# Rail camera dolly with remote pan-tilt head

**Who needs it**
- Outside-broadcast integrators, who fit each one to a customer's parade route or touchline.
- It follows the action from road level, with no operator beside it. We expect to sell 20 a year.

**Camera**
- Payload 12 kg: a shoulder camera on its own sliding wedge plate, held by two 3/8-16 UNC screws 160 mm apart.
- Lens axis at most 700 mm above the road with the camera level.
- Pan ±150° at 50°/s and tilt ±25° at 40°/s, with no play visible in the picture.

**Travel**
- 3 m/s. On dry track it reaches that speed and stops again within 8 m.
- Narrow track of 360 mm gauge with round Ø32 mm heads, as our customers already own, with curves down to 2 m centreline radius.
- A starter set of straight track with 2.5 m of free travel, which can be lengthened. No piece over 2.1 m, for the van.

**Size and handling**
- At most 1,000 mm long and 550 mm wide, without camera, trailing cables, their anchorage and aerial.
- At most 65 kg with camera.
- Withstands hanging from one lifting point (550 N), a jerk on one handle (400 N), a snagged cable (170 N) and a run into the track's end at full speed.

**Site**
- Uneven road, all-day rain.
- 230 V mains, at most 700 W. Control desk and picture by cable, 25 m away.
- Stop buttons on the machine; the drives are dead within 3 s.
- Fuses can be reached on the track.

**Cost**
- €20,000 to build, without camera and lens.

## Design

**What 3 m/s asks of the wheels**

I start with the moving mass. Camera, head, body and running gear add up to about 56 kg, so at 3 m/s the dolly carries ½ × 56 × 3² = 252 J. That figure sizes the track's ends, and the grip of the wheels sizes the drive.

A rack would remove the question of grip, but the customers' own track has none. So I drive by friction. One bogie of four bears 56 × 9.81 / 4 = 137 N. With polyurethane on dry aluminium at about 0.65 it pushes with 90 N. That stops the dolly at 90 / 56 = 1.6 m/s²; with rolling drag against me I count 1.3 m/s² to start. Starting and stopping then take 9/2.6 + 9/3.2 = 6.3 m, inside the 8 m allowed. A second driven bogie would shorten this, but it needs another motor, gearbox and servo drive. The cost aim settles it: one driven bogie.

The wheels roll on a radius of 47 mm, so 3 m/s is 610 rpm. A 400 W servo motor with a 3:1 planetary gearbox and a 24 to 40 tooth belt stage gives 5:1, or 3,050 rpm at the motor, which is rated at 3,000 and runs to 4,000. Its 1.27 N m becomes about 5 N m at the wheels after losses, and 5 / 0.047 = 106 N is more than the tyres can use. Both wheels of the bogie are driven. One belt over all three pulleys would wrap the motor's pulley by only 7°, less than one tooth. Two belts side by side wrap it by 160° each. A slotted slide tensions both.

**Eight wheels on a bent track**

Four wheels on fixed axles 600 mm apart would stand 8.6° across the rail on a 2 m curve and scrub. I use four two-wheel bogies instead. Each turns on upright trunnions of a stainless gimbal block, and the block rides on a cross shaft. The bogies swivel ±15°; the inner rail of the tightest curve needs 9.5°. The rails also lie 4 mm further apart there, measured along the shafts, so the near bogies slide ±15 mm while the far ones are held.

The slide can jam. Its guide is 38 mm long and the rail pushes 118 mm below it, so it locks above a friction of 38 / (2 × 118) = 0.16. Dry acetal, at 0.2 or more, would jam. The bushes are PTFE-filled and run oiled on hard-chromed journals. The shaft is Ø18, stepped to Ø16. If the dolly rocks on two bogies, with a near one slid fully out, 275 N acts 90 mm from the side plate and bends the shaft to 43 MPa.

Driving thrust would make the driven bogie rear up. Its upper trunnion is therefore longer and runs in a stiff polyurethane bush in an arm on the side plate, which leaves the swivel free. Two diagonal bogies carry rollers that hook under the rail heads; a pulled pin frees them.

**The track and its ends**

Each set holds 9.06 m of rail, 181 m a year. I extrude a section with a hollow Ø32 head, thin web and foot. A tube welded to a flat would save the die but warp over 2 m. One section is 2,030 mm long and two are 1,250 mm, joined by cones in the hollow heads and by turnbuckles. Levelling feet under the eleven ties take up about 6 mm of unevenness; deeper hollows need packing.

Two hydraulic buffers at each end absorb 2 × 700 N × 0.25 m × 85% = 297 J. They face the 252 J, about 20 J in the spinning wheels and, if the motor still drives, 90 N × 0.25 m = 22.5 J: about 295 J in all. Their bracket is 6 mm S355, laser-cut and folded. Its weakest section lies across the foot's three screw holes: 200 mm of width remains there, and 1,400 N at 138 mm gives 161 MPa, under half of yield. Limit sensors wired straight to the servo drive start braking before the buffers are reached.

**A body that is also the heat sink**

The body is two 12 mm side plates with a milled deck and a folded floor. A welded frame would need machining afterwards to bring the cross-shaft seats into line; plates have them reamed in a jig. The power supply and servo drive are screwed to the plates' outer faces, which stay whole under them to carry heat away, while pockets behind them save weight. Folded covers close these side pods, which sit between the bogies and so add little width. At 20 a year I pay for no moulds or casting patterns: most structural pieces are milled or turned from 6061, and pod covers and belt guards are folded from 5052 sheet.

Each pod carries two eye bolts, for a four-leg sling; with one on each, the dolly could tip about the line between them. Each eye bolt pulls on a bracket on the side plate, past the thin cover. Hanging there, 550 N × 75 mm over a 14 mm lever puts about 1.5 kN in each of two M6 screws; even class 50 stainless yields only at 4.2 kN. The cables are gripped on a Ø16 post; a 170 N snag 175 mm out bends its threaded root to 79 MPa, where 6061-T6 yields at 240 MPa.

**Two axes, one motor module**

Tilt needs the most steady torque. The camera's middle lies 177 mm above the axis, so at 30° it pulls with 12 × 9.81 × 0.177 × sin 30° = 10.4 N m. Fore-and-aft balance is set in the wedge plate. Pan needs about 2 N m to bring the camera to 60°/s in a quarter of a second. An ordinary planetary gearbox would be cheaper, but its backlash shows at each reversal. I choose a 100:1 strain-wave unit with its own crossed-roller bearing. A 0.45 N m frameless motor gives 0.45 × 100 × 70% = 31.5 N m, and a 0.32 N m brake holds 32 N m. Using the same module for pan and tilt means 40 alike a year and one set of spares.

The pan module hangs inside the riser and down into the body, which keeps the lens low. The camera cradle hangs on one cheek. A fork would need a second bearing and a wider head, while the single cheek loads the gear's bearing with only 118 N × 29 mm = 3.4 N m.

**Cables, assembly and service**

There is no slip ring. Head and camera cables lie in loops on the deck, long enough for the whole pan. Tether and fibre leave over the post, outside the rails. Both stop buttons open a two-channel relay: all axes brake, and after 2 s the drives lose power and the travel brake closes.

I build the bogies round their gimbal blocks and the body round its floor, lower the riser in with its board already plugged in, and then slide the bogies onto the shafts. The rollers are pinned on the track, and head, camera and sewn rain cover follow. The pod covers come off on the track, for the fuses.

**Check against the brief**

The model that follows still lacks one change, named in the last paragraph: for braking. It must be made before its release.

- Payload: met; 12 kg, even 40 mm off balance, pulls 14.5 N m at 30° against the gear's rated 31 N m. Camera screws: met, two 3/8-16 UNC 160 mm apart. Lens height: met, 617 mm.
- Pan and tilt: met by design, ±170° at 60°/s and ±30° at 45°/s. Looking almost straight back and down, the lens hood would reach the fibre plug, so the controller bars that corner, which lies beyond ±150°. Freedom from visible play is to be tested.
- Speed: 3 m/s is met by the gearing. The 6.3 m run, on lengthened dry track, rests on the assumed grip and is to be tested. The starter set allows only about 1.9 m/s.
- Wet track: grip halves to 45 N, or 0.8 m/s². I cap the speed at 1.6 m/s there, which takes 1.6 / 0.8 = 2 s to stop. That spares nothing for poorer grip, or for weight leaving the driven bogie when it trails, so the cap must be lowered and proved on wet track.
- Customers' track: wheels and gauge fit, Ø32 and 360 mm; roller clearance, bumpers and limit strips are still to be settled on a sample.
- Curves: geometry allows 2 m; to be tested.
- Uneven road: missed until the rear cross shaft can rock, as the last paragraph says.
- Free travel: met on the starter set, 2.52 m. There are 3.08 m between the buffers, and the limit sensors start braking at the ends of the middle 2.52 m; a long section of 1,830 mm would leave only 2.32 m. Longest piece: met, 2,090 mm over its cones.
- Size: met, 864 mm long and 486 mm wide over the safety rollers and the slid-out bogies; with the bogies at full swivel the width is about 511 mm.
- Mass: 56 kg with camera by estimate, to be weighed. The whole set was budgeted at 72 kg with 17 kg of track; the track comes nearer 28 kg, and the set 84 kg.
- Hanging: met by the sum above for an upward pull; on one eye bolt the dolly tips over, and that sideways pull is to be tested. On all four eye bolts a four-leg sling lifts the dolly level; the model doesn't have the sling, and how its legs clear the camera has to be worked out. Snag: met for the post; the grip of its jaws is to be tested. End impact: met for the bracket, if the track is screwed down through its ties. The buffers have 1% to spare on an estimated mass: they must be reckoned again once the dolly is weighed, and enlarged if short. At 1,400 / 56 = 25 m/s² the camera puts 12 × 25 × 0.177 = 53 N m on the 32 N m tilt brake, which slips; gear and stop pin must be checked for that. Handle jerk: to be tested.
- Mains: 230 V met; 700 W to be measured.
- Stop: met, 2 s. Cable length: met, 30 m. Access to fuses: met, for the mains fuse on the panel and the six in the pod's fuse block. A block of four would leave the converters' two fuses on the controller board, which lies inside the body.
- Rain: seams are taped or sealed and the floor drains, but this is to be tested.
- Cost: not costed, which must be done before release. One driven bogie, the shared module and pieces made without moulds or patterns serve it.

Two weak spots remain. Without suspension, the driven bogie grips only if the rails are levelled within 0.3 mm under the dolly. As no other bogie brakes, the rear cross shaft must rock between close stops about a pivot in the middle of the body: the pivot keeps all four bogies loaded on a twisted track, and the stops let the rear safety roller still hold the body down. How well the dolly then resists tipping sideways has to be worked out. And the shafts need oil whenever the track is laid, with none on the tyres. If a test shows that rain washes it off, the guide must grow beyond 2 × 118 × 0.2 = 47 mm.

design.py (build123d, millimetres) builds the pieces and their assembly, and ends with product, the parts list, where each made piece names the folder of its shop programs. Its other words: bodies: what moves as one, the first standing still; joins: how the copies of a body hold; joints: a tree, each at 0 in the pose drawn; stops: copies that meet at the end of a range; couples: gears, screws, belts and cables; followers: pushed along until they touch; cables: drawn only; order: each copy with the way it comes from, and how far; show: about six seconds of the product at work; yearly: how many are made in a year; spec: the ratings, loads, sizes and flows of such a product; drives: what moves each axis; tools: tool points with their payload. Part 1 of 5:

FILE: design.py
"""Rail camera dolly: track, four bogies, chassis with two side pods, riser, pan-tilt head and covered camera."""

import math
from functools import cache
from typing import NamedTuple

from build123d import *


UP, DOWN, EAST, WEST, NORTH, SOUTH = (0, 0, 1), (0, 0, -1), (1, 0, 0), (-1, 0, 0), (0, 1, 0), (0, -1, 0)
BOTH = (-1, 1)
ON_BASE = (Align.CENTER, Align.CENTER, Align.MIN)
UNDER_BASE = (Align.CENTER, Align.CENTER, Align.MAX)
PITCH = {2.5: 0.45, 3: 0.5, 4: 0.7, 5: 0.8, 6: 1, 8: 1.25, 10: 1.5}  # ISO 261 coarse threads
CLEAR = {3: 3.4, 4: 4.5, 5: 5.5, 6: 6.6, 8: 9, 10: 11}  # ISO 273 clearance holes
LEAD = 0.5  # lead-in chamfer of bores and shaft ends
SLIP, PRESS = 0.04, 0.02  # play of a pilot or pin in its bore, and grip of a seat on a bearing or bush
DOWEL_D, DOWEL_L, DOWEL_IN = 4, 12, 7  # ISO 2338 pins, and how deep they are pressed in

# Track
GAUGE, RAIL_H, HEAD_D, HEAD_BORE, WEB_T, FOOT_W, FOOT_T = 360, 60, 32, 24.6, 6, 32, 4
HEAD_Z = RAIL_H - HEAD_D / 2
LONG_RAIL, SHORT_RAIL = 2030, 1250  # the long one leaves 2.52 m of free travel between the limit strips
TRACK_X = 30  # middle of the long section, from the pan axis
TIE_PITCH, TIE_W, TIE_T, TIE_Z, TIE_SCREWS = 465, 40, 12, 18, 27
TIE_L, TIE_TOP, TIE_INSET = GAUGE - WEB_T, TIE_Z + TIE_T / 2, LONG_RAIL / 2 - 2 * TIE_PITCH
TIE_TAPS, TIE_ANCHORS, TIE_FEET = 100, 60, 150  # turnbuckle screws, floor screws and levelling feet, from the middle
RAIL_END_HOLE = 22
CONE_D, CONE_SEAT, CONE_NOSE = 25, 40, 30  # the rails' ends are reamed for the cones
BUMPER_W, BUMPER_T, BUMPER_H, BUMPER_FOOT, BUMPER_R = 220, 6, 162, 60, 14
# Two hydraulic buffers at each end take 2 x 700 N x 0.25 m x 85% = 297 J. The dolly, 56 kg at 3 m/s, brings 252 J.
BUMPER_FACE, BUFFER_Y, BUFFER_STROKE = 40, 95, 250
BUFFER_D, BUFFER_L, BUFFER_ROD, BUFFER_THREAD, BUFFER_NOSE, BUFFER_CAP = 25, 310, 10, 16, 16, 20
FLAG_D, FLAG_H = 24, 18  # home flags, on every other tie of the long section
LIMIT_Y, LIMIT_W, LIMIT_T = 30, 16, 3  # limit strips: one lies under its sensor for the last 520 mm of each way

# Wheels and bogies. A bogie's origin lies midway between its axles, +y toward the middle of the dolly.
WHEEL_D, WHEEL_W, HUB_D, ROLL_R, GROOVE_R, GROOVE_FLANK = 120, 48, 80, 47, 16.5, 20
AXLE_D, AXLE_PITCH, BOGIE_BASE = 12, 144, 600
AXLE_Z, TREAD_SQUEEZE = RAIL_H + ROLL_R, 0.2  # the dolly's weight flattens the treads on the rails
WHEEL_BEARING = (12, 28, 8, 17)  # 6001: bore, outside, width, inner ring's rim
PLATE_T, PLATE_IN, BOSS_D, LOBE_R = 10, 27, 17, 21
PLATE_OUT, BOSS_H = PLATE_IN + PLATE_T, PLATE_IN - WHEEL_W / 2
YOKE_W, YOKE_TOP, YOKE_R, WAIST_R, WAIST_Z, ARCH_R, ARCH_TOP = 64, 88, 3, 30, 70, 22, 7
SHAFT_UP, SLOT_L, SLOT_H = 55, 40, 20
TOP_SCREWS, TOP_SCREW_Z, LOW_SCREWS, LOW_SCREW_Z, LOW_W, LOW_T = 47, 80, 20, 33, 32, 12
CAP_D, CAP_T = 26, 4
GIMBAL_D, GIMBAL_H, TRUNNION_D, TRUNNION_L = 50, 30, 12, 11
GIMBAL_W, GIMBAL_OUT, GIMBAL_IN = 30, 15, 23  # its width, and its reach along the shaft over the bushes' flanges
GIMBAL_FLOAT = 0.2  # between the bridges' bushes
BUSH_D, BUSH_L, BUSH_FLANGE = 14, 12, 1  # flanged plain bush 12 x 14 x 12
SLIDE_BUSH_D, SLIDE_BUSH_L, SLIDE_BUSH_RIM = 18, 17, 24  # flanged plain bush 16 x 18 x 17
BUSH_OVER = 0.08  # both bushes' bores lie so far over size until they are pressed in, which closes them to E10
TOP_Z = SHAFT_UP + GIMBAL_H / 2 + BUSH_FLANGE
TOP_T = YOKE_TOP - TOP_Z
SHAFT_D, JOURNAL_D, SHAFT_Z = 18, 16, AXLE_Z + SHAFT_UP
SLIDE, SWIVEL = 15, 15  # side play of the near bogies in mm, swivel of all in degrees
SHAFT_NEAR, SHAFT_FAR = -GAUGE / 2 - GIMBAL_OUT - SLIDE, GAUGE / 2 + GIMBAL_OUT + 0.2
SHOULDER_NEAR, SHOULDER_FAR = -GAUGE / 2 + GIMBAL_IN + SLIDE, GAUGE / 2 - GIMBAL_IN
SHAFT_FLAT, SHAFT_FLAT_W = 8, 12  # seats of the set screws, from the axis and along it

# Safety rollers: their lips hook under the rail head, while the wheels' grooves keep them from camming off
SAFETY_X, SAFETY_BAR, SAFETY_W, SAFETY_TAB = 31, 80, 20, 36
SAFETY_LOW, SAFETY_HIGH, SAFETY_TOP, SAFETY_PIN_Z = -59, -37, 41, -43
STEM_D, STEM_JOURNAL, STEM_HEAD, PIN_D, PIN_ASIDE = 10, 12, 18, 5, 5.5
STEM_NECK, STEM_NECK_W, STEM_DROP = 5.5, 6, 0.5  # the pin passes beside the neck, however the stem is turned, with 0.5 to spare above and below
ROLLER_D, ROLLER_LIP, ROLLER_H = 39, 60, 21

# Travel drive on the far front bogie: HTD 5M belts, 24 to 40 teeth, after a 3:1 gearbox. 3050 rpm give 3 m/s
BELT_PITCH, BELT_W, BELT_BACK, PITCH_LINE = 5, 9, 1.7, 0.57
BIG_TEETH, SMALL_TEETH, GEARBOX_RATIO = 40, 24, 3
BIG_D, SMALL_D = (round(teeth * BELT_PITCH / math.pi - 2 * PITCH_LINE, 2) for teeth in (BIG_TEETH, SMALL_TEETH))
TOOTH_R, TOOTH_DEEP = 1.65, 2.15
PULLEY_L, PULLEY_NECK, PULLEY_BORE, PULLEY_PCD, SPIGOT_H = 24, 56, 34, 46, 3
DRIVE_IN, MOTOR_DROP = 50, 17
DRIVE_OUT = DRIVE_IN + PLATE_T
MOTOR_PLATE_NECK, MOTOR_PLATE_LOW, MOTOR_WINDOW = 72, -52, 46
SLIDE_W, SLIDE_T, SLIDE_SCREWS, SLIDE_TRAVEL = 98, 9, (80, 32), 6
MOTOR_SQ, MOTOR_PILOT, MOTOR_PCD, MOTOR_SHAFT = 60, 50, 70, 14  # 60 mm servo flange
GEARBOX_L, MOTOR_L, OUTPUT_L, MOTOR_SHAFT_L = 55, 130, 38, 30
GUARD_T, GUARD_HALF, GUARD_TOP, GUARD_CORNER, GUARD_END, GUARD_W, GUARD_SCREWS = 1.5, 108, 35, 16, 43, 34.5, (30, 85)
SHIELD_T, SHIELD_Y, SHIELD_W, SHIELD_NECK, SHIELD_FOOT, SHIELD_KNEE, SHIELD_SCREWS = 2, 21.5, 76, 18, 56, -14, ((-4.5, 32), (4.5, 32))
ARM_W, ARM_T, ARM_UP, ARM_FOOT, ARM_LIP, ARM_SCREWS, ARM_BUSH_D = 30, 12, 14, 20, 6, 20, 24  # torque arm, on the side plate's nose

# Chassis
BODY_W, SIDE_T, FLOOR_Z, FLOOR_T, DECK_Z, DECK_T, BODY_L = 210, 12, 75, 3, 283, 12, 376
SIDE_Y, SIDE_LOW, SIDE_TOP = (BODY_W - SIDE_T) / 2, FLOOR_Z + FLOOR_T, DECK_Z - DECK_T
NOSE_X, NOSE_LOW, NOSE_TOP, SLOPE_X = 322, 146, 184, 190  # the 45 degree slope starts at SLOPE_X, under the deck
DECK_R, DECK_SCREW_X, DECK_SUNK_X, FLOOR_SCREWS = 2, 170, 60, (-165, 0, 165)
TAPE_W, TAPE_T, TAPE_GAP = 10, 3, 2  # sponge tape under pod covers and panels, and the gap that it is squeezed to
LAP_Y, LAP_R, LAP_SCREW_X = 93, 6, 42  # each pod cover laps into a rebate in the deck
EAVE_L, EAVE_T, EAVE_CORD = 11, 4, 6  # the deck's ends overhang the panels, with a sponge cord under them
PANEL_L, PANEL_T, PANEL_FOOT, PANEL_SCREWS = 90, 6, 87, (12, 76)  # measured along the slope
CROSS_ROD = (165, 183)
POST_AT, POST_D, POST_L = (245, 192), 16, 190
UNIT_SCREWS, UNIT_Z = (150, 63), 148  # supply and servo drive on the side plates
FLAP_W, FLAP_KNEE, FLAP_L, FLOOR_L = 185, 150, 86.9, 356
POD_L, POD_Y, POD_EAVE, POD_SLOPE, COVER_T, COVER_LIP = 308, 217, 243, 30, 2, 36
POD_RIDGE = POD_Y - (DECK_Z - POD_EAVE) / math.tan(math.radians(POD_SLOPE))
POD_END_X, POD_END_T, POD_END_SCREWS = 136, 10, (100, 170, 240)
POD_SCREW_X, POD_TOP_SCREW, POD_FLOOR_SCREWS, POD_LIP_SCREW = POD_END_X + POD_END_T / 2, 124, (128, 170), (84, 204)
ROD_D, POD_RODS = 12, ((206, 232), (206, 94))
HANDLE_AT, HANDLE_ANGLE, HANDLE_PITCH, HANDLE_D, HANDLE_H = (165, 227), 40, 100, 10, 45
POD_VENTS = ((91, 221), (127, 221), (109, 205))
POD_STOP_AT = (-100, POD_Y, 200)  # stop button, alone on the far pod's wall
EYE_X, EYE_DOWN = 110, 26  # eye bolt, down the shoulder from the ridge
EYE_ARM_W, EYE_ARM_LOW, EYE_SCREWS, EYE_SCREW_Z = 30, 248, 16, 256  # the bracket under it
EYE_SEAL_D, EYE_SEAL_T, EYE_LIP_D, EYE_LIP_PROUD = 16, 1, 13, 0.15  # bonded seal under its collar, and its lip before the squeeze
GLANDS, GLAND_Z = (45, 75), 116  # motor cables through the front flap
SENSOR_X, DRAIN_D, DRAINS = 168, 4, (254, 226)
POD_UNIT_Y, RESISTOR_SCREWS, CONTACTORS_X, CONTACTOR_SCREWS, FUSES_X = 172, 150, (-92, -22), 44, 72  # units on the pods' floors
EARTH_AT, EARTH_LUGS, EARTH_WASHER, EARTH_NUT = (-168, -60), (110, 70, -90), 0.6, 4.7  # the stud, and the ways that its lugs point
LUG_T, LUG_L, LUG_D = 0.8, 17, 4.4
# Panel sockets: across the dolly, up the slope, thread, pitch
LAMP_AT, FIBRE_AT, TETHER_AT, HEAD_AT = (72, 34, 10, 0.75), (36, 28, 24, 1), (8, 62, 24, 1), (42, 68, 20, 1)
FUSE_AT, SWITCH_AT, DATA_AT, POWER_AT = (8, 22, 12, 1), (-18, 22, 16, 1), (-46, 28, 12, 1), (-72, 28, 12, 1)
BNC_AT = [(y, 64, 10, 0.75) for y in (-26, -49, -72)]
FRONT_STOP_AT, RESET_AT, LENS_AT, PANEL_EARTH_AT = (0, 45, 22, 1), (-72, 45, 16, 1), (72, 30, 12, 1), (-12, 44)
NECK_THREAD, PANEL_NUT = 12, 4  # length of the sockets' threads, and height of their nuts
DUST_CAP_AT = (-269, 40, 218)  # the fibre plug's cap hangs on its lanyard at the panel's foot

# Electronics tray
TRAY_L, TRAY_W, TRAY_T, MOUNT_H, MOUNTS = 310, 176, 3, 15, (290, 156)
TRAY_Z = SIDE_LOW + MOUNT_H
CONTROLLER_AT, CONTROLLER, CONTROLLER_SCREWS, SPACER_H = (-70, -32), (120, 90), (110, 80), 10
RELAY_AT, CONVERTERS_AT, LINK_X, MODULE_SCREWS = (-70, 52), ((75, -38), (75, 38)), 5, 80
BOARD_T = 1.6
CONTROLLER_PLUGS = {"supply": (-36, -35), "24 V": (36, -35), "12 V": (50, -20), "desk": (-51, -20), "radio": (-51, 20), "sensor": (51, 22),
                    "stop": (51, 4), "lamp": (20, 37), "drive": (-36, 37), "pan": (36, 37), "tilt": (-20, 37)}

# Joint module of pan and tilt: z = 0 is the output face, the motor lies below
GEAR_RATIO, GEAR_PILOT, GEAR_FLANGE, GEAR_PCD, GEAR_SPIGOT = 100, 63, 79, 71, 48  # size 17 strain-wave unit
OUTPUT_D, OUTPUT_PCD, GEAR_FRONT, GEAR_SEAT, GEAR_BACK = 38, 27, -2, -24, -34
CAN_D, CAN_FLANGE, CAN_END, CAN_PCD, HUB_SCREW_Z = 62, -42, -90, 56, -39
ROTOR_BEARING = (10, 26, 8, 15)  # 6000
FRONT_BEARING, REAR_BEARING, BEARING_LIP, PRELOAD_H = -46, -87, 22, 1.2
STATOR_D, STATOR_BORE, STATOR_SEAT, STATOR_L, WINDING_L = 50, 30, -61, 20, 4
ROTOR_D, ROTOR_BORE, ROTOR_SEAT, ROTOR_L = 29, 18, -60, 22
STUB_D, STUB_FLAT, SHAFT_FRONT, SHAFT_BACK = 8, 3.3, -28, -119
BELL_END, BRAKE_D, BRAKE_L, BRAKE_PCD, LEAD_R = -100, 39, 14, 33, 22
JOINT_BOARD_D, JOINT_SPACER = 74, 22
JOINT_PLUGS = {"bus": (0, -29), "motor": (0, 26), "brake": (-24.5, 14), "index": (30, -2.5)}
DRIVE_BORE = 80
# A Hall switch beside the gear sees a magnet on the output at 0 degrees, and a pin in an arc groove ends the range
INDEX_R, INDEX_D, INDEX_L, INDEX_HOLE, PAN_INDEX_ANGLE = 43.5, 4, 20, 4.2, 60
STOP_PIN_D, STOP_PIN_L, STOP_PIN_IN, STOP_PIN_R, STOP_GROOVE_DEEP = 6, 16, 11, 36, 4.5

# Riser and head. The head's origin is on the tilt axis, +x toward the lens.
PAN_POSE, PAN_RANGE, TILT_RANGE = -50, 172, 32  # to the stop pins; the controller keeps 2 degrees off them
BASE_D, BASE_FOOT_D, BASE_STEP, BASE_H, BASE_PCD, BASE_PILOT, BASE_PILOT_H, BASE_SINK = 200, 184, 5, 17, 160, 100, 4, 11.5
RISER_D, RISER_BORE, RISER_TOP, RISER_SCREWS, RISER_SCREW_ANGLE = 100, 94, 343, (315, 335), 36
SEAT_PCD, SEAT_SCREW_ANGLE, SEAT_DOWEL_ANGLE = 87, 6, 156  # screws and dowels that hold the gear's seat on the mounting plate
SEAT_DOWEL_HOLE = 4.05  # those dowels are pressed into the seat, and slip into the plate's oversize reamed holes
BASE_SEAL, BASE_SEAL_D, BASE_SEAL_DEEP = 2, 105.4, 1.5  # O-ring 100 x 2 round the pilot, and its recess in the deck
PAN_Z = RISER_TOP - GEAR_FRONT
SEAT_Z = PAN_Z + GEAR_SEAT
BLOCK_L, BLOCK_W, BLOCK_Z, BLOCK_H, BLOCK_STEP, BLOCK_PAD = 86, 96, RISER_TOP + 1, 27, 14, (40, 5)
TENON_L, TENON_W, TENON_H, TENON_LEAD = 58, 64, 14, 1
TENON_SET_SCREWS = 40
TILT_Z, BARREL_D, BARREL_W, NECK_L = 440, 100, 80, 74
NECK_Z = BLOCK_Z + BLOCK_H - TILT_Z
TILT_FACE = -BARREL_W / 2 + GEAR_FRONT
RIM_D, RIM_H, CAP_WALL, NEAR_CAP_L, FAR_CAP_L, CAP_SCREW = 94, 12, 3, 20, 66, 4
NECK_BORE, NECK_SOCKET_Z = 32, -55
NECK_COVER, NECK_COVER_T, NECK_COVER_SCREWS, NECK_COVER_DOWN = (48, 40), 1.5, (38, 28), 32  # on the neck's front face
NECK_WINDOW, NECK_WINDOW_DOWN = 20, 6  # under that cover, into the cable way
CHEEK_IN, CHEEK_T, CHEEK_R, CRADLE_L, CRADLE_W, CRADLE_TOP, PLATFORM_T = -41, 11, 52, 220, 90, 70, 16
KNOBS, KNOB_SLOTS = ((93, 46), (64, 26)), ((54, 98), (58, 69))
GUSSET_IN, GUSSET_LOW, GUSSET_TOE, GUSSET_LIP, GUSSET_SCREW_X, GUSSET_SCREWS = 56, 8, 62, 42, 80, 44
CAMERA_SCREWS, CAMERA_ACCESS = 160, 28  # 3/8-16 UNC camera screws, reached from below through the gussets
WEDGE_H, LENS_Z, LENS_MOUNT, LENS_FRONT, LENS_D = 24, 177, 130, 358, 92

# Rain cover: x, bottom, top and half width of its sections, from the tilt axis
CLOTH_T, HEM_Z, ROOF_Z = 1, 72, 327
COVER_ROWS = [(-252, 104, 284, 69), (-238, 80, 295, 76), (-220, 58, 298, 82), (-190, 45, 301, 88), (-152, 40, 311, 92), (-130, 40, 335, 93),
              (-100, 40, 352, 95), (-45, 40, 358, 96), (45, 40, 352, 96), (115, 40, 349, 94), (142, 40, 341, 92), (180, 42, 306, 90), (215, 48, 270, 88),
              (242, 62, 238, 84), (264, 88, 238, 78), (290, 108, 245, 66), (308, 124, 243, 56), (328, 129, 225, 48)]
# Folds of the cloth: from (x, z) to (x, z), height, half width
FOLDS = [((-133, 285), (-228, 230), 8, 9), ((-133, 285), (-188, 172), 9, 10), ((-133, 285), (-98, 208), 8, 10), ((-126, 279), (-78, 224), 5, 9),
         ((-82, 226), (56, 146), 10, 13), ((-133, 289), (-232, 269), 4, 8), ((-92, 212), (-172, 146), 13, 15), ((-160, 160), (-196, 90), 9, 13),
         ((-80, 186), (-143, 108), -7, 12), ((-72, 272), (42, 258), -8, 12), ((-52, 322), (-100, 298), -6, 8), ((171, 212), (163, 168), 5, 8),
         ((224, 204), (305, 168), 6, 9), ((240, 226), (296, 220), -4, 8), ((190, 300), (240, 250), 5, 9), ((200, 190), (255, 170), -4, 8),
         ((-8, 116), (42, 82), 6, 9), ((-56, 156), (-6, 88), -6, 11), ((240, 112), (258, 76), 5, 8), ((28, 226), (98, 215), 5, 10),
         ((-204, 244), (-222, 122), -8, 12), ((74, 202), (122, 172), 5, 8), ((-150, 240), (-150, 186), -6, 10), ((120, 108), (214, 96), -4, 9)]
HEM_ROLL, GATHERS = (82, 4, 8), (12, 2.5)  # height, rise and half width of the rolled hem; number and depth of the gathers at the lens
STORM_OUTLINE = [(59, 160), (59, 143), (110, 126), (165, 120), (250, 120), (300, 137), (300, 160)]  # welt round the side zip
STORM_Y, STORM_KNEE, STORM_TURN, STORM_R, STORM_T = -94, 210, 20, 190, 3
ZIP_X, ZIP_Z, ZIP_W, ZIP_T = (66, 294), 146, 6, 1.5  # the cloth is slit behind the zip once that is sewn on
PEAK_AT, PEAK_DIP, PEAK_L, PEAK_R, PEAK_HALF = (150, 0, 335), 41, 92, 40, [(32, 0), (50, -7)]  # flap over the front of the roof
BELLY_STRAPS, BELLY_STRAP = (-180, 180), (25, 164, 1.5)  # hook and loop, from hem to hem
SLEEVE_AT, SLEEVE_ROOT, SLEEVE_SIZE, SLEEVE_Y = (150, 273), (126, 264), (48, 52), -112  # the microphone's sleeve
CUFF_RIMS = [(0, 0.2, 0), (5, 4, 1.2), (11, -4, 2), (17, -18, 2.2)]  # height, size over the sleeve's, depth of the gathers
CORD_LOCK_AT, CORD_D, CORD_L = (136, -121, 212), 3, 40
STRAP, STRAP_Y, STRAP_T, STRAP_TAB = [(0, 200), (-4, 200), (-46, 104), (-19, 83), (-4, 135), (0, 135)], -59, 1.5, 25  # from the back of the cover
MIC_AT, MIC_YAW, MIC_DIP = (92, -48, 281), -46, 10


def circle(d, count, start=0):
    """Evenly spaced points on a pitch circle."""
    return [(d / 2 * math.cos(a), d / 2 * math.sin(a)) for a in (math.radians(start + 360 * k / count) for k in range(count))]


def corners(length, width, x=0, y=0):
    return [(x + a * length / 2, y + b * width / 2) for a in BOTH for b in BOTH]


def level(points, z):
    return [(x, y, z) for x, y in points]


def outline(points):
    """A face through the corners (x, y) or (x, y, radius)."""
    path, ends = [Vector(*p[:2]) for p in points], []
    for k, (p, at) in enumerate(zip(points, path)):
        if len(p) < 3:
            ends.append((at, None, at))
            continue
        a, b = (path[k - 1] - at).normalized(), (path[(k + 1) % len(path)] - at).normalized()
        half = math.acos(a.dot(b)) / 2
        ends.append((at + a * (p[2] / math.tan(half)), at + (a + b).normalized() * (p[2] / math.sin(half) - p[2]), at + b * (p[2] / math.tan(half))))
    return joined(ends)


def wrapped(rounds):
    """A face inside a band laid anticlockwise round circles (x, y, radius); a negative radius is a hollow."""
    spans = []
    for (x, y, r), (u, v, s) in zip(rounds, rounds[1:] + rounds[:1]):
        spans.append(math.atan2(v - y, u - x) - math.asin((s - r) / math.hypot(u - x, v - y)) - math.pi / 2)
    ends = []
    for k, (x, y, r) in enumerate(rounds):
        sweep = (spans[k] - spans[k - 1]) % math.tau - (math.tau if r < 0 else 0)
        ends.append([Vector(x + r * math.cos(a), y + r * math.sin(a)) for a in (spans[k - 1], spans[k - 1] + sweep / 2, spans[k])])
    return joined(ends)


def joined(ends):
    edges = []
    for (start, middle, end), after in zip(ends, ends[1:] + ends[:1]):
        if middle is not None:
            edges.append(Edge.make_three_point_arc(start, middle, end))
        if (after[0] - end).length > 1e-6:
            edges.append(Edge.make_line(end, after[0]))
    face = Face(Wire(edges))
    return face if face.normal_at().Z > 0 else -face


def mirrored(points):
    """The right half of an outline, then its left half."""
    return [*points, *[(-p[0], *p[1:]) for p in reversed(points) if p[0]]]


def half_section(points):
    """The face that is revolved about z, from (radius, z) corners."""
    return Plane.XZ * outline(points)


def ring(bore, outside, low, high, edge=0):
    """Corners of a sleeve's section, with its outer edges chamfered."""
    rim = [(outside / 2 - edge, low), (outside / 2, low + edge), (outside / 2, high - edge), (outside / 2 - edge, high)] if edge else [(outside / 2, low), (outside / 2, high)]
    return [(bore / 2, low), *rim, (bore / 2, high)]


class Holes(NamedTuple):
    """Like holes that start at the given points and run one way."""

    kind: str
    d: float
    at: list
    way: tuple
    depth: float
    through: bool = True
    pitch: float = 0
    mouth: float = 0  # diameter of a countersink or counterbore
    step: float = 0  # depth of a counterbore

    @property
    def core(self):
        return round(self.d - self.pitch, 2)

    @property
    def drilled_to(self):
        return self.depth if self.through else self.depth + 3 * self.pitch


def drilled(d, at, way, depth, mouth=0):
    return Holes("drill", d, at, way, depth, mouth=mouth)


def reamed(d, at, way, depth):
    return Holes("ream", d, at, way, depth, mouth=d + 2 * LEAD)


def pin_seats(d, at, way, depth):
    """Blind reamed holes, 1 mm deeper than what goes into them."""
    return reamed(d, at, way, depth + 1)._replace(through=False)


def tapped(d, at, way, depth, through=False, pitch=0):
    return Holes("tap", d, at, way, depth, through, pitch or PITCH[d])


def counterbored(d, at, way, depth, mouth, step):
    return Holes("drill", d, at, way, depth, mouth=mouth, step=step)


def drill(table):
    """Cuts a table of holes from the part in hand. Threads stand at their major diameter."""
    for holes in table:
        r, mouth = holes.d / 2, holes.mouth / 2
        top = [(mouth, 0), (mouth, holes.step), (r, holes.step)] if holes.step else [(mouth, 0), (r, mouth - r)] if mouth else [(r, 0)]
        end = [(0, holes.depth)] if holes.through else [(holes.core / 2, holes.depth), (holes.core / 2, holes.drilled_to), (0, holes.drilled_to + 0.3 * holes.core)]
        tool = Solid.revolve(half_section([(0, -1), (top[0][0], -1), *top, (r, holes.depth), *end]), 360, Axis.Z)
        add([Plane(at, z_dir=holes.way) * tool for at in holes.at], mode=Mode.SUBTRACT)


# ---------------------------------------------------------------- Track

RAIL_NECK = math.sqrt((HEAD_D / 2 + 3) ** 2 - (WEB_T / 2 + 3) ** 2)


def tie_places(length):
    span = length - 2 * TIE_INSET
    bays = int(span // TIE_PITCH)
    return [span * (k / bays - 0.5) for k in range(bays + 1)]


def rail_holes(length):
    spare = [a * x for a in BOTH for x in (TIE_PITCH / 2, length / 2 - RAIL_END_HOLE)] if length == LONG_RAIL else []
    table = [drilled(CLEAR[6], [(x + a * TIE_SCREWS / 2, -WEB_T / 2, TIE_Z) for x in tie_places(length) for a in BOTH], NORTH, WEB_T)]
    table += [pin_seats(CONE_D, [(a * length / 2, 0, HEAD_Z)], (-a, 0, 0), CONE_SEAT) for a in BOTH]
    return table + [drilled(CLEAR[6], [(x, -WEB_T / 2, TIE_Z) for x in spare], NORTH, WEB_T, mouth=10)] * bool(spare)


def rail_section():
    half = [(FOOT_W / 2 - 1, 1, 1), (FOOT_W / 2 - 1, FOOT_T - 1, 1), (WEB_T / 2 + 3, FOOT_T + 3, -3), (WEB_T / 2 + 3, HEAD_Z - RAIL_NECK - 0.01, -3), (0, HEAD_Z, HEAD_D / 2)]
    return wrapped(mirrored(half))


def rail(length):
    with BuildPart() as part:
        with BuildSketch(Plane.YZ):
            add(rail_section())
            with Locations((0, HEAD_Z)):
                Circle(HEAD_BORE / 2, mode=Mode.SUBTRACT)
        extrude(amount=length / 2, both=True)
        drill(rail_holes(length))
    return part.part


def make_long_rail():
    return rail(LONG_RAIL)


def make_short_rail():
    return rail(SHORT_RAIL)


TIE_HOLES = [*[tapped(6, [(a * TIE_SCREWS / 2, b * TIE_L / 2, 0) for a in BOTH], (0, -b, 0), 20) for b in BOTH],
             tapped(6, [(0, y, TIE_T / 2) for y in (-TIE_TAPS, 0, TIE_TAPS)], DOWN, TIE_T, through=True),
             *[tapped(d, [(0, b * y, TIE_T / 2) for b in BOTH], DOWN, TIE_T, through=True) for d, y in ((4, LIMIT_Y), (8, TIE_FEET))],
             drilled(CLEAR[8], [(0, b * TIE_ANCHORS, TIE_T / 2) for b in BOTH], DOWN, TIE_T)]


def make_tie():
    with BuildPart() as part:
        Box(TIE_W, TIE_L, TIE_T)
        drill(TIE_HOLES)
    return part.part


def make_levelling_foot():
    """Turned from above until the rails lie in one plane, within 0.3 mm under the dolly, so that every bogie bears."""
    with BuildPart() as part:
        revolve(half_section([(0, 0), (12.5, 0), (12.5, 2), (4, 4), (4, TIE_TOP), (0, TIE_TOP)]), Axis.Z)
        with BuildSketch(Plane.XY.offset(TIE_TOP)):
            RegularPolygon(2, 6, major_radius=False)
        extrude(amount=-4, mode=Mode.SUBTRACT)
    return part.part


CONE_R = (CONE_D - 0.06) / 2
CONE_SECTION = [(0, -CONE_SEAT), (CONE_R - 1, -CONE_SEAT), (CONE_R, 1 - CONE_SEAT), (CONE_R, 10), (CONE_R - 5, CONE_NOSE), (0, CONE_NOSE)]


def make_joint_cone():
    with BuildPart() as part:
        revolve(half_section(CONE_SECTION), Axis.Z)
    return part.part


FLAG_SECTION = [(CLEAR[6] / 2, 0), (FLAG_D / 2 - LEAD, 0), (FLAG_D / 2, LEAD), (FLAG_D / 2, FLAG_H - 1), (FLAG_D / 2 - 1, FLAG_H), (6, FLAG_H), (6, 8), (CLEAR[6] / 2, 8)]


def make_home_flag():
    with BuildPart() as part:
        revolve(half_section(FLAG_SECTION), Axis.Z)
    return part.part


LIMIT_SPAN = SHORT_RAIL / 2 - TIE_INSET
LIMIT_L, LIMIT_BOLTS = LIMIT_SPAN + LIMIT_W, [(a * LIMIT_SPAN / 2, 0) for a in BOTH]
LIMIT_HOLES = [drilled(CLEAR[4], level(LIMIT_BOLTS, LIMIT_T), DOWN, LIMIT_T, mouth=9.2)]


def make_limit_strip():
    with BuildPart() as part:
        Box(LIMIT_L, LIMIT_W, LIMIT_T, align=ON_BASE)
        drill(LIMIT_HOLES)
    return part.part


def bent_strip(path, thickness, radius):
    """The section of a bent sheet. The path is its right-hand face; the metal lies to the left of it."""
    ways = [(Vector(*b) - Vector(*a)).normalized() for a, b in zip(path, path[1:])]
    lefts = [Vector(-w.Y, w.X) for w in ways]
    right, left = [path[0]], [tuple(Vector(*path[0]) + lefts[0] * thickness)[:2]]
    for k, at in enumerate(path[1:-1]):
        turns_left = ways[k].cross(ways[k + 1]).Z > 0
        across = (lefts[k] + lefts[k + 1]) * (thickness / (1 + lefts[k].dot(lefts[k + 1])))
        right.append((*at, radius + thickness * turns_left))
        left.append((at[0] + across.X, at[1] + across.Y, radius + thickness * (not turns_left)))
    return outline([*right, path[-1], tuple(Vector(*path[-1]) + lefts[-1] * thickness)[:2], *reversed(left)])


BUMPER_PATH = [(-BUMPER_FACE, BUMPER_H), (-BUMPER_FACE, 0), (BUMPER_FOOT - BUMPER_FACE, 0)]
BUFFER_Z, BUFFER_HOLE = (NOSE_LOW + NOSE_TOP) / 2 - TIE_TOP, BUFFER_THREAD + 0.5
BUMPER_WINDOW = (100, 70, 90)  # width, height, height of its middle


def make_bumper_bracket():
    with BuildPart() as part:
        extrude(Plane.XZ * bent_strip(BUMPER_PATH, BUMPER_T, BUMPER_R), BUMPER_W / 2, both=True)
        with BuildSketch(Plane.YZ.offset(-BUMPER_FACE)):
            with Locations((0, BUMPER_WINDOW[2])):
                RectangleRounded(*BUMPER_WINDOW[:2], 15)
            with Locations([(b * BUFFER_Y, BUFFER_Z) for b in BOTH]):
                Circle(BUFFER_HOLE / 2)
        extrude(amount=BUMPER_T, mode=Mode.SUBTRACT)
        drill([drilled(CLEAR[6], [(0, y, BUMPER_T) for y in (-TIE_TAPS, 0, TIE_TAPS)], DOWN, BUMPER_T)])
    return part.part


def make_buffer():
    """Its threaded nose passes through the bracket from behind."""
    bore, nose, r = BUFFER_ROD / 2 + SLIP, BUFFER_THREAD / 2, BUFFER_D / 2
    return revolved([(0, -BUFFER_L), (r, -BUFFER_L, 2), (r, 0), (nose, 0), (nose, BUFFER_NOSE), (bore, BUFFER_NOSE), (bore, -30), (r - 3, -30), (r - 3, 10 - BUFFER_L), (0, 10 - BUFFER_L)])


def make_buffer_rod():
    r, piston, out = BUFFER_ROD / 2, BUFFER_D / 2 - 3 - SLIP, BUFFER_NOSE + BUFFER_STROKE
    return revolved([(0, -40), (piston, -40), (piston, -30), (r, -30), (r, out), (4, out), (4, out + 10), (0, out + 10)])


BUFFER_CAP_HOLES = [tapped(8, [(0, 0, 0)], UP, 11, through=True)]


def make_buffer_cap():
    with BuildPart() as part:
        revolve(half_section([(0, 0), (BUFFER_D / 2, 0), (BUFFER_D / 2, BUFFER_CAP, 3), (0, BUFFER_CAP)]), Axis.Z)
        drill(BUFFER_CAP_HOLES)
    return part.part


def make_turnbuckle():
    with BuildPart() as part:
        with Locations((0, 0, 2.5)):
            Cylinder(2.4, 2 * TIE_INSET, rotation=(0, 90, 0))
        with BuildSketch(Plane.YZ):
            with Locations((0, 2.5)):
                RegularPolygon(7, 6)
        extrude(amount=40, both=True)
        with Locations([(a * TIE_INSET, 0) for a in BOTH]):
            Cylinder(8, 5, align=ON_BASE)
            Hole(CLEAR[6] / 2)
    return part.part


# ---------------------------------------------------------------- Wheels and bogies

HALF_W, SEAT_R, BEARING_W = WHEEL_W / 2, (WHEEL_BEARING[1] - PRESS) / 2, WHEEL_BEARING[2]
PULLEY_BOLTS = circle(PULLEY_PCD, 4, 45)
HUB_STEP_R, HUB_STEP = HUB_D / 2 - 2, HALF_W - 3  # the shoulder that the tread stops on
DRIVE_HUB_HOLES = [tapped(4, level(PULLEY_BOLTS, HALF_W), DOWN, 14)]


def hub_section(spigot):
    top, web = HALF_W + spigot, SEAT_R - 2
    nose = [(PULLEY_BORE / 2 - SLIP / 2, HALF_W), (PULLEY_BORE / 2 - SLIP / 2, top - LEAD), (PULLEY_BORE / 2 - SLIP / 2 - LEAD, top)] if spigot else []
    shoulder = [(HUB_D / 2, HUB_STEP - LEAD), (HUB_D / 2 - LEAD, HUB_STEP), (HUB_STEP_R, HUB_STEP), (HUB_STEP_R, HALF_W)]
    return [(SEAT_R + LEAD, -HALF_W), (HUB_D / 2, -HALF_W), *shoulder, *nose, (SEAT_R + LEAD, top), (SEAT_R, top - LEAD), (SEAT_R, HALF_W - BEARING_W),
            (web, HALF_W - BEARING_W), (web, BEARING_W - HALF_W), (SEAT_R, BEARING_W - HALF_W), (SEAT_R, LEAD - HALF_W)]


def make_wheel_hub():
    with BuildPart() as part:
        revolve(half_section(hub_section(0)), Axis.Z)
    return part.part


def make_drive_hub():
    with BuildPart() as part:
        revolve(half_section(hub_section(SPIGOT_H)), Axis.Z)
        drill(DRIVE_HUB_HOLES)
    return part.part


GROOVE_APEX = ROLL_R + TREAD_SQUEEZE - GROOVE_R * (1 / math.sin(math.radians(GROOVE_FLANK)) - 1)  # where the groove's flanks would meet
GROOVE_HALF = (WHEEL_D / 2 - GROOVE_APEX) * math.tan(math.radians(GROOVE_FLANK))
TREAD_BORE, TREAD_LIP_R = HUB_D + 0.1, HUB_STEP_R + 0.3  # bonded on its hub
TREAD_SECTION = [(TREAD_BORE / 2 + 1, -HALF_W), (WHEEL_D / 2, -HALF_W, 2), (WHEEL_D / 2, -GROOVE_HALF, 1.5), (GROOVE_APEX, 0, GROOVE_R),
                 (WHEEL_D / 2, GROOVE_HALF, 1.5), (WHEEL_D / 2, HALF_W, 2), (TREAD_LIP_R, HALF_W), (TREAD_LIP_R, HUB_STEP), (TREAD_BORE / 2, HUB_STEP), (TREAD_BORE / 2, 1 - HALF_W)]


def make_tread():
    with BuildPart() as part:
        revolve(half_section(TREAD_SECTION), Axis.Z)
    return part.part


def rod_holes(length, thread, depth):
    return [tapped(thread, [(0, 0, 0)], UP, depth), tapped(thread, [(0, 0, length)], DOWN, depth)]


def rod(d, length, thread, depth):
    """A round bar with a tapped hole in each end."""
    with BuildPart() as part:
        revolve(half_section(ring(0, d, 0, length, LEAD)), Axis.Z)
        drill(rod_holes(length, thread, depth))
    return part.part


AXLE_GAP = 0.3  # each end stays inside its plate, so that the screws clamp the bearings
AXLE = (AXLE_D - 0.01, 2 * (PLATE_OUT - AXLE_GAP), 6, 15)
DRIVE_AXLE = (AXLE_D - 0.01, PLATE_OUT + DRIVE_OUT - 2 * AXLE_GAP, 6, 15)


def make_axle():
    return rod(*AXLE)


def make_drive_axle():
    return rod(*DRIVE_AXLE)


BEARING_SPACER = ring(AXLE_D + 0.2, BOSS_D, 0, WHEEL_W - 2 * BEARING_W, 0.3)
PULLEY_SPACER = ring(AXLE_D + 0.2, BOSS_D, 0, DRIVE_IN - HALF_W, 0.3)
AXLE_CAP = [(CLEAR[6] / 2, 0), (CAP_D / 2, 0), (CAP_D / 2, CAP_T - 1.5), (CAP_D / 2 - 1.5, CAP_T), (CLEAR[6] / 2, CAP_T)]


def revolved(section):
    with BuildPart() as part:
        revolve(half_section(section), Axis.Z)
    return part.part


def make_bearing_spacer():
    return revolved(BEARING_SPACER)


def make_pulley_spacer():
    return revolved(PULLEY_SPACER)


def make_axle_cap():
    return revolved(AXLE_CAP)


AXLES = [(a * AXLE_PITCH / 2, 0) for a in BOTH]
TOP_BOLTS, LOW_BOLTS = [(a * TOP_SCREWS / 2, TOP_SCREW_Z) for a in BOTH], [(a * LOW_SCREWS / 2, LOW_SCREW_Z) for a in BOTH]
BRIDGE_DOWELS = pin_seats(DOWEL_D, [(0, TOP_SCREW_Z, 0), (0, LOW_SCREW_Z, 0)], UP, DOWEL_L - DOWEL_IN)  # they line up the two bushes and carry the weight
YOKE = [(AXLE_PITCH / 2, 0, LOBE_R), (YOKE_W / 2 + WAIST_R, WAIST_Z, -WAIST_R), (YOKE_W / 2 - YOKE_R, YOKE_TOP - YOKE_R, YOKE_R)]
PLATE_EDGE = 1  # chamfer round the outer face
BOGIE_PLATE_HOLES = [reamed(AXLE_D, level(AXLES, -BOSS_H), UP, PLATE_T + BOSS_H), drilled(CLEAR[6], level(TOP_BOLTS + LOW_BOLTS, 0), UP, PLATE_T), BRIDGE_DOWELS]


def make_bogie_plate():
    """Its inner face lies on z = 0, with a boss for each wheel bearing."""
    with BuildPart() as part:
        extrude(wrapped(mirrored([(0, ARCH_TOP - ARCH_R, -ARCH_R), *YOKE])), PLATE_T)
        chamfer(part.faces().sort_by(Axis.Z)[-1].edges(), PLATE_EDGE)
        with BuildSketch():
            with Locations((0, SHAFT_UP)):
                SlotOverall(SLOT_L, SLOT_H)
        extrude(amount=PLATE_T, mode=Mode.SUBTRACT)
        with Locations(AXLES):
            Cylinder(BOSS_D / 2, BOSS_H, align=UNDER_BASE)
        drill(BOGIE_PLATE_HOLES)
    return part.part


SLIDE_BOLTS = corners(*SLIDE_SCREWS, y=-MOTOR_DROP)
MOTOR_SLOT_L = 54  # the cross shaft swings further in this plate
MOTOR_PLATE_HOLES = [reamed(AXLE_D, level(AXLES, 0), UP, PLATE_T), drilled(CLEAR[6], level(TOP_BOLTS + LOW_BOLTS, 0), UP, PLATE_T), BRIDGE_DOWELS,
                     tapped(6, level(SLIDE_BOLTS, 0), UP, PLATE_T, through=True),
                     tapped(4, [(a * x, MOTOR_PLATE_LOW, PLATE_T / 2) for a in BOTH for x in GUARD_SCREWS], NORTH, 9)]


def make_motor_plate():
    """It fills the belt guard, and so shuts its inner side."""
    with BuildPart() as part:
        end, top = GUARD_HALF - 0.5, GUARD_TOP - 0.5
        extrude(outline(mirrored([(end, MOTOR_PLATE_LOW, 4), (end, top - GUARD_CORNER, 4), (end - GUARD_CORNER, top, 4), (MOTOR_PLATE_NECK / 2, top, 6.5), (YOKE_W / 2, YOKE_TOP, YOKE_R)])), PLATE_T)
        chamfer(part.faces().sort_by(Axis.Z)[-1].edges(), PLATE_EDGE)
        with BuildSketch():
            with Locations((0, SHAFT_UP)):
                SlotOverall(MOTOR_SLOT_L, SLOT_H)
            with Locations((0, -MOTOR_DROP)):
                SlotCenterToCenter(SLIDE_TRAVEL, MOTOR_WINDOW, rotation=90)
        extrude(amount=PLATE_T, mode=Mode.SUBTRACT)
        drill(MOTOR_PLATE_HOLES)
    return part.part


class Bridge(NamedTuple):
    """A bar between a bogie's plates. Its origin is the mouth of the bush, and it rises along z."""

    width: float
    height: float
    inboard: float
    screws: float
    screw_z: float
    edge: float
    taps: tuple = ()  # for the belt shield

    @property
    def ends(self):
        return (-PLATE_IN, NORTH), (self.inboard, SOUTH)

    @property
    def holes(self):
        table = [reamed(BUSH_D, [(0, 0, 0)], UP, self.height)]
        for y, way in self.ends:
            table += [tapped(6, [(a * self.screws / 2, y, self.screw_z) for a in BOTH], way, 13), pin_seats(DOWEL_D, [(0, y, self.screw_z)], way, DOWEL_IN)]
        return table + [tapped(4, level(self.taps, self.height), DOWN, self.height, through=True)] * bool(self.taps)


UPPER_BRIDGE = Bridge(YOKE_W, TOP_T, PLATE_IN, TOP_SCREWS, TOP_SCREW_Z - TOP_Z, 2)
LOWER_BRIDGE = Bridge(LOW_W, LOW_T, PLATE_IN, LOW_SCREWS, LOW_T / 2, 1)
UPPER_DRIVE_BRIDGE, LOWER_DRIVE_BRIDGE = UPPER_BRIDGE._replace(inboard=DRIVE_IN), LOWER_BRIDGE._replace(inboard=DRIVE_IN, taps=SHIELD_SCREWS)


def bridge(size):
    with BuildPart() as part:
        with Locations((0, (size.inboard - PLATE_IN) / 2)):
            Box(size.width, PLATE_IN + size.inboard, size.height, align=ON_BASE)
        chamfer(part.edges().filter_by(Axis.Y).group_by(Axis.Z)[-1], size.edge)
        drill(size.holes)
    return part.part


def make_upper_bridge():
    return bridge(UPPER_BRIDGE)


def make_lower_bridge():
    return bridge(LOWER_BRIDGE)


def make_upper_drive_bridge():
    return bridge(UPPER_DRIVE_BRIDGE)


def make_lower_drive_bridge():
    return bridge(LOWER_DRIVE_BRIDGE)


GIMBAL_FACE, TRUNNION_R = (GIMBAL_H - GIMBAL_FLOAT) / 2, (TRUNNION_D - 0.05) / 2
DRIVE_TRUNNION_L = NOSE_TOP + ARM_UP + ARM_T + 2 - SHAFT_Z - GIMBAL_H / 2  # reaches up through the torque arm
GIMBAL_ENDS = (BUSH_FLANGE - GIMBAL_OUT, GIMBAL_IN - BUSH_FLANGE)
GIMBAL_L = GIMBAL_ENDS[1] - GIMBAL_ENDS[0]
GIMBAL_HOLES = [reamed(SLIDE_BUSH_D, [(0, GIMBAL_ENDS[0], 0)], NORTH, GIMBAL_L), drilled(SLIDE_BUSH_D, [(0, GIMBAL_ENDS[1], 0)], SOUTH, 1, mouth=SLIDE_BUSH_D + 2 * LEAD)]


def gimbal_section(upper):
    low, high = ([(GIMBAL_D / 2, GIMBAL_FACE - LEAD), (GIMBAL_D / 2 - LEAD, GIMBAL_FACE), (TRUNNION_R, GIMBAL_FACE), (TRUNNION_R, GIMBAL_FACE + length - 1),
                  (TRUNNION_R - 1, GIMBAL_FACE + length), (0, GIMBAL_FACE + length)] for length in (TRUNNION_L, upper))
    return [*[(r, -z) for r, z in reversed(low)], *high]


def gimbal_block(upper):
    with BuildPart() as part:
        revolve(half_section(gimbal_section(upper)), Axis.Z)
        with Locations((0, sum(GIMBAL_ENDS) / 2)):
            Box(GIMBAL_W, GIMBAL_L, 2 * (GIMBAL_H + upper), mode=Mode.INTERSECT)
        drill(GIMBAL_HOLES)
    return part.part


def make_gimbal_block():
    return gimbal_block(TRUNNION_L)


def make_drive_gimbal_block():
    return gimbal_block(DRIVE_TRUNNION_L)


JOURNAL_R = (JOURNAL_D - SLIP) / 2
SHAFT_SECTION = [(0, SHAFT_NEAR), (JOURNAL_R - 1, SHAFT_NEAR), (JOURNAL_R, SHAFT_NEAR + 1), (JOURNAL_R, SHOULDER_NEAR), (SHAFT_D / 2 - SLIP / 2, SHOULDER_NEAR),
                 (SHAFT_D / 2 - SLIP / 2, SHOULDER_FAR), (JOURNAL_R, SHOULDER_FAR), (JOURNAL_R, SHAFT_FAR - 1), (JOURNAL_R - 1, SHAFT_FAR), (0, SHAFT_FAR)]
SHAFT_HOLES = [tapped(6, [(0, 0, SHAFT_NEAR)], UP, 14), tapped(6, [(0, 0, SHAFT_FAR)], DOWN, 14)]


def make_cross_shaft():
    with BuildPart() as part:
        revolve(half_section(SHAFT_SECTION), Axis.Z)
        with Locations([(SHAFT_FLAT + SHAFT_D / 2, 0, b * SIDE_Y) for b in BOTH]):
            Box(SHAFT_D, SHAFT_D, SHAFT_FLAT_W, mode=Mode.SUBTRACT)
        drill(SHAFT_HOLES)
    return part.part


SAFETY_HOLES = [drilled(CLEAR[6], level(LOW_BOLTS, PLATE_T), DOWN, PLATE_T), reamed(PIN_D, [(-SAFETY_BAR / 2, SAFETY_PIN_Z, PIN_ASIDE)], EAST, SAFETY_BAR / 2),
                reamed(PIN_D, [(SAFETY_BAR / 2, SAFETY_PIN_Z, PIN_ASIDE)], WEST, SAFETY_BAR / 2),
                reamed(STEM_D, [(a * SAFETY_X, SAFETY_LOW, 0) for a in BOTH], NORTH, SAFETY_HIGH - SAFETY_LOW)]


def make_safety_bracket():
    with BuildPart() as part:
        tee = [(SAFETY_BAR / 2, SAFETY_LOW, 2), (SAFETY_BAR / 2, SAFETY_HIGH, 2), (SAFETY_TAB / 2, SAFETY_HIGH, 5.5), (SAFETY_TAB / 2, SAFETY_TOP, 6)]
        extrude(outline(mirrored(tee)), SAFETY_W / 2, both=True)
        with Locations((0, SAFETY_HIGH, 0)):
            Box(2 * SAFETY_BAR, 2 * SAFETY_BAR, SAFETY_W, align=(Align.CENTER, Align.MIN, Align.MAX), mode=Mode.SUBTRACT)
        drill(SAFETY_HOLES)
    return part.part


STEM_R, STEM_L, STEM_SEAT = (STEM_D - SLIP) / 2, SAFETY_HIGH - SAFETY_LOW - STEM_DROP, 2.5 - ROLLER_H - 0.3
STEM_NECK_Z = [SAFETY_PIN_Z - SAFETY_LOW + a * STEM_NECK_W / 2 for a in BOTH]

STEM_SECTION = [(0, STEM_SEAT - 2.5), (STEM_HEAD / 2 - LEAD, STEM_SEAT - 2.5), (STEM_HEAD / 2, STEM_SEAT - 2), (STEM_HEAD / 2, STEM_SEAT), (STEM_JOURNAL / 2 - 0.05, STEM_SEAT),
                (STEM_JOURNAL / 2 - 0.05, 0), (STEM_R, 0), (STEM_R, STEM_L - LEAD), (STEM_R - LEAD, STEM_L), (0, STEM_L)]
ROLLER_SECTION = [(STEM_JOURNAL / 2, 2.5), (STEM_HEAD / 2 + 1, 2.5), (STEM_HEAD / 2 + 1, 0), (ROLLER_LIP / 2, 0), (ROLLER_LIP / 2, 2.5), (ROLLER_D / 2, 7.5),
                  (ROLLER_D / 2, ROLLER_H - 1), (ROLLER_D / 2 - 1, ROLLER_H), (STEM_JOURNAL / 2, ROLLER_H)]


def make_safety_stem():
    with BuildPart() as part:
        revolve(half_section(STEM_SECTION), Axis.Z)
        revolve(half_section(ring(STEM_NECK, STEM_HEAD, *STEM_NECK_Z)), Axis.Z, mode=Mode.SUBTRACT)
    return part.part


def make_safety_roller():
    return revolved(ROLLER_SECTION)


def make_lock_pin():
    with BuildPart() as part:
        r, end = (PIN_D - SLIP) / 2, -SAFETY_BAR - 8
        revolve(half_section([(0, end), (r - 1, end), (r, end + 1), (r, 0), (7, 0), (7, 3), (4.5, 5), (4.5, 15), (9, 17), (9, 20), (3, 20), (3, 24), (0, 24)]), Axis.Z)
        with Locations([(a * (r - 0.85), 0, -SAFETY_BAR - 0.7) for a in BOTH]):
            Sphere(1.2)
    return part.part


# ---------------------------------------------------------------- Travel drive

PULLEY_SECTION = [(PULLEY_BORE / 2 + LEAD, 0), (PULLEY_NECK / 2, 0), (PULLEY_NECK / 2, PULLEY_L / 2), (BIG_D / 2, PULLEY_L / 2), (BIG_D / 2, PULLEY_L),
                  (PULLEY_BORE / 2 + LEAD, PULLEY_L), (PULLEY_BORE / 2, PULLEY_L - LEAD), (PULLEY_BORE / 2, LEAD)]
PULLEY_HOLES = [counterbored(CLEAR[4], level(PULLEY_BOLTS, z), way, PULLEY_L / 2, 8, 4.5) for z, way in ((PULLEY_L, DOWN), (0, UP))]


def tooth_gaps(d, teeth):
    with BuildSketch() as gaps:
        with PolarLocations(d / 2 - TOOTH_DEEP + TOOTH_R + 2, teeth):
            SlotCenterToCenter(4, 2 * TOOTH_R)
    return gaps.sketch


def make_wheel_pulley():
    """It goes on either way up, which gives the two belts their two planes."""
    with BuildPart() as part:
        revolve(half_section(PULLEY_SECTION), Axis.Z)
        extrude(Pos(0, 0, PULLEY_L / 2) * tooth_gaps(BIG_D, BIG_TEETH), PULLEY_L / 2, mode=Mode.SUBTRACT)
        drill(PULLEY_HOLES)
    return part.part


KEY_W, KEY_TOP, PINION_L, PINION_HUB = 5, 9.2, 24, 10  # DIN 6885 key 5 x 5
PINION_FLANGE, PINION_TRACKS = 42, ((0.8, 11), (12, 23))


def make_motor_pulley():
    with BuildPart() as part:
        bore, rim, tips = MOTOR_SHAFT / 2, PINION_FLANGE / 2, SMALL_D / 2
        tracks = [at for low, high in PINION_TRACKS for at in ((rim, low), (tips, low), (tips, high), (rim, high))]
        revolve(half_section([(bore, 0), (rim, 0), *tracks, (rim, PINION_L), (13, PINION_L), (13, PINION_L + PINION_HUB), (bore, PINION_L + PINION_HUB)]), Axis.Z)
        for low, high in PINION_TRACKS:
            extrude(Pos(0, 0, low) * tooth_gaps(SMALL_D, SMALL_TEETH), high - low, mode=Mode.SUBTRACT)
        Box(KEY_TOP + 0.1, KEY_W, 100, align=(Align.MIN, Align.CENTER, Align.CENTER), mode=Mode.SUBTRACT)
        drill([tapped(4, [(-13, 0, PINION_L + PINION_HUB / 2)], EAST, 7, through=True)])
    return part.part


BELT_SPAN = math.hypot(AXLE_PITCH / 2, MOTOR_DROP)


def make_belt():
    """The back of the belt, where it lies on the tips of the pulleys' teeth."""
    with BuildPart() as part:
        for more, mode in ((BELT_BACK, Mode.ADD), (0, Mode.SUBTRACT)):
            extrude(wrapped([(0, 0, SMALL_D / 2 + more), (BELT_SPAN, 0, BIG_D / 2 + more)]), BELT_W / 2, both=True, mode=mode)
    return part.part


MOTOR_BOLTS = circle(MOTOR_PCD, 4, 45)
SLIDE_H = MOTOR_SQ + 6
MOTOR_SLIDE_HOLES = [drilled(CLEAR[5], level(MOTOR_BOLTS, 0), UP, SLIDE_T, mouth=11.4)]


def make_motor_slide():
    """Carries the gearbox; pushed down in its slots, it tightens both belts."""
    with BuildPart() as part:
        with BuildSketch():
            RectangleRounded(SLIDE_W, SLIDE_H, 5)
            with GridLocations(*SLIDE_SCREWS, 2, 2):
                SlotCenterToCenter(SLIDE_TRAVEL, CLEAR[6], rotation=90, mode=Mode.SUBTRACT)
        extrude(amount=SLIDE_T)
        drill([reamed(MOTOR_PILOT, [(0, 0, SLIDE_T)], DOWN, SLIDE_T), *MOTOR_SLIDE_HOLES])
    return part.part


GEARBOX_HOLES = [tapped(5, level(MOTOR_BOLTS, 0), UP, 12), tapped(5, level(MOTOR_BOLTS, GEARBOX_L), DOWN, 12)]


def make_gearbox():
    with BuildPart() as part:
        for z in (0, GEARBOX_L - 16):
            with BuildSketch(Plane.XY.offset(z)):
                RectangleRounded(MOTOR_SQ, MOTOR_SQ, 4)
            extrude(amount=16)
        Cylinder(MOTOR_SQ / 2 - 1, GEARBOX_L, align=ON_BASE)
        revolve(half_section(ring(0, MOTOR_PILOT - SLIP, -3, 1, LEAD)), Axis.Z)
        revolve(half_section([(0, -3), (10, -3), (10, 8), (22, 8), (22, 22), (12, 22), (12, GEARBOX_L - 3), (MOTOR_PILOT / 2, GEARBOX_L - 3),
                              (MOTOR_PILOT / 2, GEARBOX_L), (0, GEARBOX_L)]), Axis.Z, mode=Mode.SUBTRACT)
        drill(GEARBOX_HOLES)
    return part.part


def make_gearbox_output():
    with BuildPart() as part:
        r = MOTOR_SHAFT / 2
        revolve(half_section([(0, -OUTPUT_L), (r - LEAD, -OUTPUT_L), (r, LEAD - OUTPUT_L), (r, -4), (9.95, -4), (9.95, 8.1), (21, 8.1), (21, 21.9), (6, 21.9), (6, 12), (0, 12)]), Axis.Z)
        with Locations((0, 0, 2 - OUTPUT_L)):
            Box(KEY_TOP, KEY_W, 25, align=(Align.MIN, Align.CENTER, Align.MIN))
    return part.part


def make_gearbox_input():
    bore, floor = MOTOR_SHAFT / 2, GEARBOX_L - MOTOR_SHAFT_L - 1
    return revolved([(0, 12.2), (5.9, 12.2), (5.9, 22.2), (11.95, 22.2), (11.95, GEARBOX_L - 4), (bore, GEARBOX_L - 4), (bore, floor), (0, floor)])


MOTOR_SOCKETS = (70, 110)  # power with brake, and encoder


def make_travel_motor():
    with BuildPart() as part:
        with BuildSketch():
            RectangleRounded(MOTOR_SQ, MOTOR_SQ, 4)
        extrude(amount=8)
        with BuildSketch(Plane.XY.offset(8)):
            RectangleRounded(MOTOR_SQ, MOTOR_SQ, 2)
            with Locations(corners(MOTOR_SQ, MOTOR_SQ)):
                Rectangle(22, 22, mode=Mode.SUBTRACT)
        extrude(amount=MOTOR_L - 8)
        Cylinder((MOTOR_PILOT - SLIP) / 2, 2.8, align=UNDER_BASE)
        with Locations([(0, MOTOR_SQ / 2 + 7, z) for z in MOTOR_SOCKETS]):
            Box(24, 14, 18)
        bore = MOTOR_SHAFT / 2 + 0.05
        revolve(half_section([(0, -3), (bore, -3), (bore, 14), (16, 14), (16, 80), (5.05, 80), (5.05, 118), (0, 118)]), Axis.Z, mode=Mode.SUBTRACT)
        drill([drilled(CLEAR[5], level(MOTOR_BOLTS, 0), UP, 8)])
    return part.part


def make_travel_rotor():
    return revolved([(0, -MOTOR_SHAFT_L), (MOTOR_SHAFT / 2, -MOTOR_SHAFT_L), (MOTOR_SHAFT / 2, 14.1), (15.5, 14.1), (15.5, 79.9), (5, 79.9), (5, 117), (0, 117)])


GUARD_LOW = MOTOR_PLATE_LOW - GUARD_T
GUARD_OUT, GUARD_HIGH = GUARD_HALF + GUARD_T, GUARD_TOP + GUARD_T
GUARD_PATH = [(0.5, GUARD_LOW), (GUARD_OUT, GUARD_LOW), (GUARD_OUT, GUARD_HIGH - GUARD_CORNER - 1), (GUARD_OUT - GUARD_CORNER - 1, GUARD_HIGH), (GUARD_END, GUARD_HIGH)]
GUARD_HOLES = [drilled(CLEAR[4], [(x, GUARD_LOW, a * (GUARD_W - PLATE_T) / 2) for x in GUARD_SCREWS for a in BOTH], NORTH, GUARD_T)]


def make_belt_guard():
    """One half. It fits either end; the two holes that take no screw drain it."""
    with BuildPart() as part:
        extrude(bent_strip(GUARD_PATH, GUARD_T, 2 * GUARD_T), GUARD_W / 2, both=True)
        drill(GUARD_HOLES)
    return part.part


SHIELD_TOP, SHIELD_LOW = LOW_SCREW_Z - LOW_T / 2, GUARD_LOW - 0.5
SHIELD_PATH = [(DRIVE_IN - 1, SHIELD_TOP), (SHIELD_Y, SHIELD_TOP), (SHIELD_Y, SHIELD_LOW)]
SHIELD_ROOF = (SHIELD_Y + 3 * SHIELD_T, SHIELD_PATH[0][0])
SHIELD_HOLES = [drilled(CLEAR[4], level(SHIELD_SCREWS, SHIELD_TOP), DOWN, SHIELD_T)]


def make_belt_shield():
    """Hangs under the lower bridge, and shuts the guard from above and between the wheels."""
    with BuildPart() as part:
        extrude(Plane.YZ * bent_strip(SHIELD_PATH, SHIELD_T, SHIELD_T), SHIELD_W / 2, both=True)
        leg = [(SHIELD_FOOT / 2, SHIELD_LOW, 2), (SHIELD_NECK / 2, SHIELD_KNEE), (SHIELD_NECK / 2, SHIELD_TOP + 1)]
        extrude(Plane.XZ * outline(mirrored(leg)), DRIVE_IN, both=True, mode=Mode.INTERSECT)
        with BuildSketch(Plane.XY.offset(SHIELD_TOP - SHIELD_T)):
            with Locations((0, sum(SHIELD_ROOF) / 2)):
                RectangleRounded(SHIELD_W, SHIELD_ROOF[1] - SHIELD_ROOF[0], 2)
        extrude(amount=SHIELD_T)
        drill(SHIELD_HOLES)
    return part.part
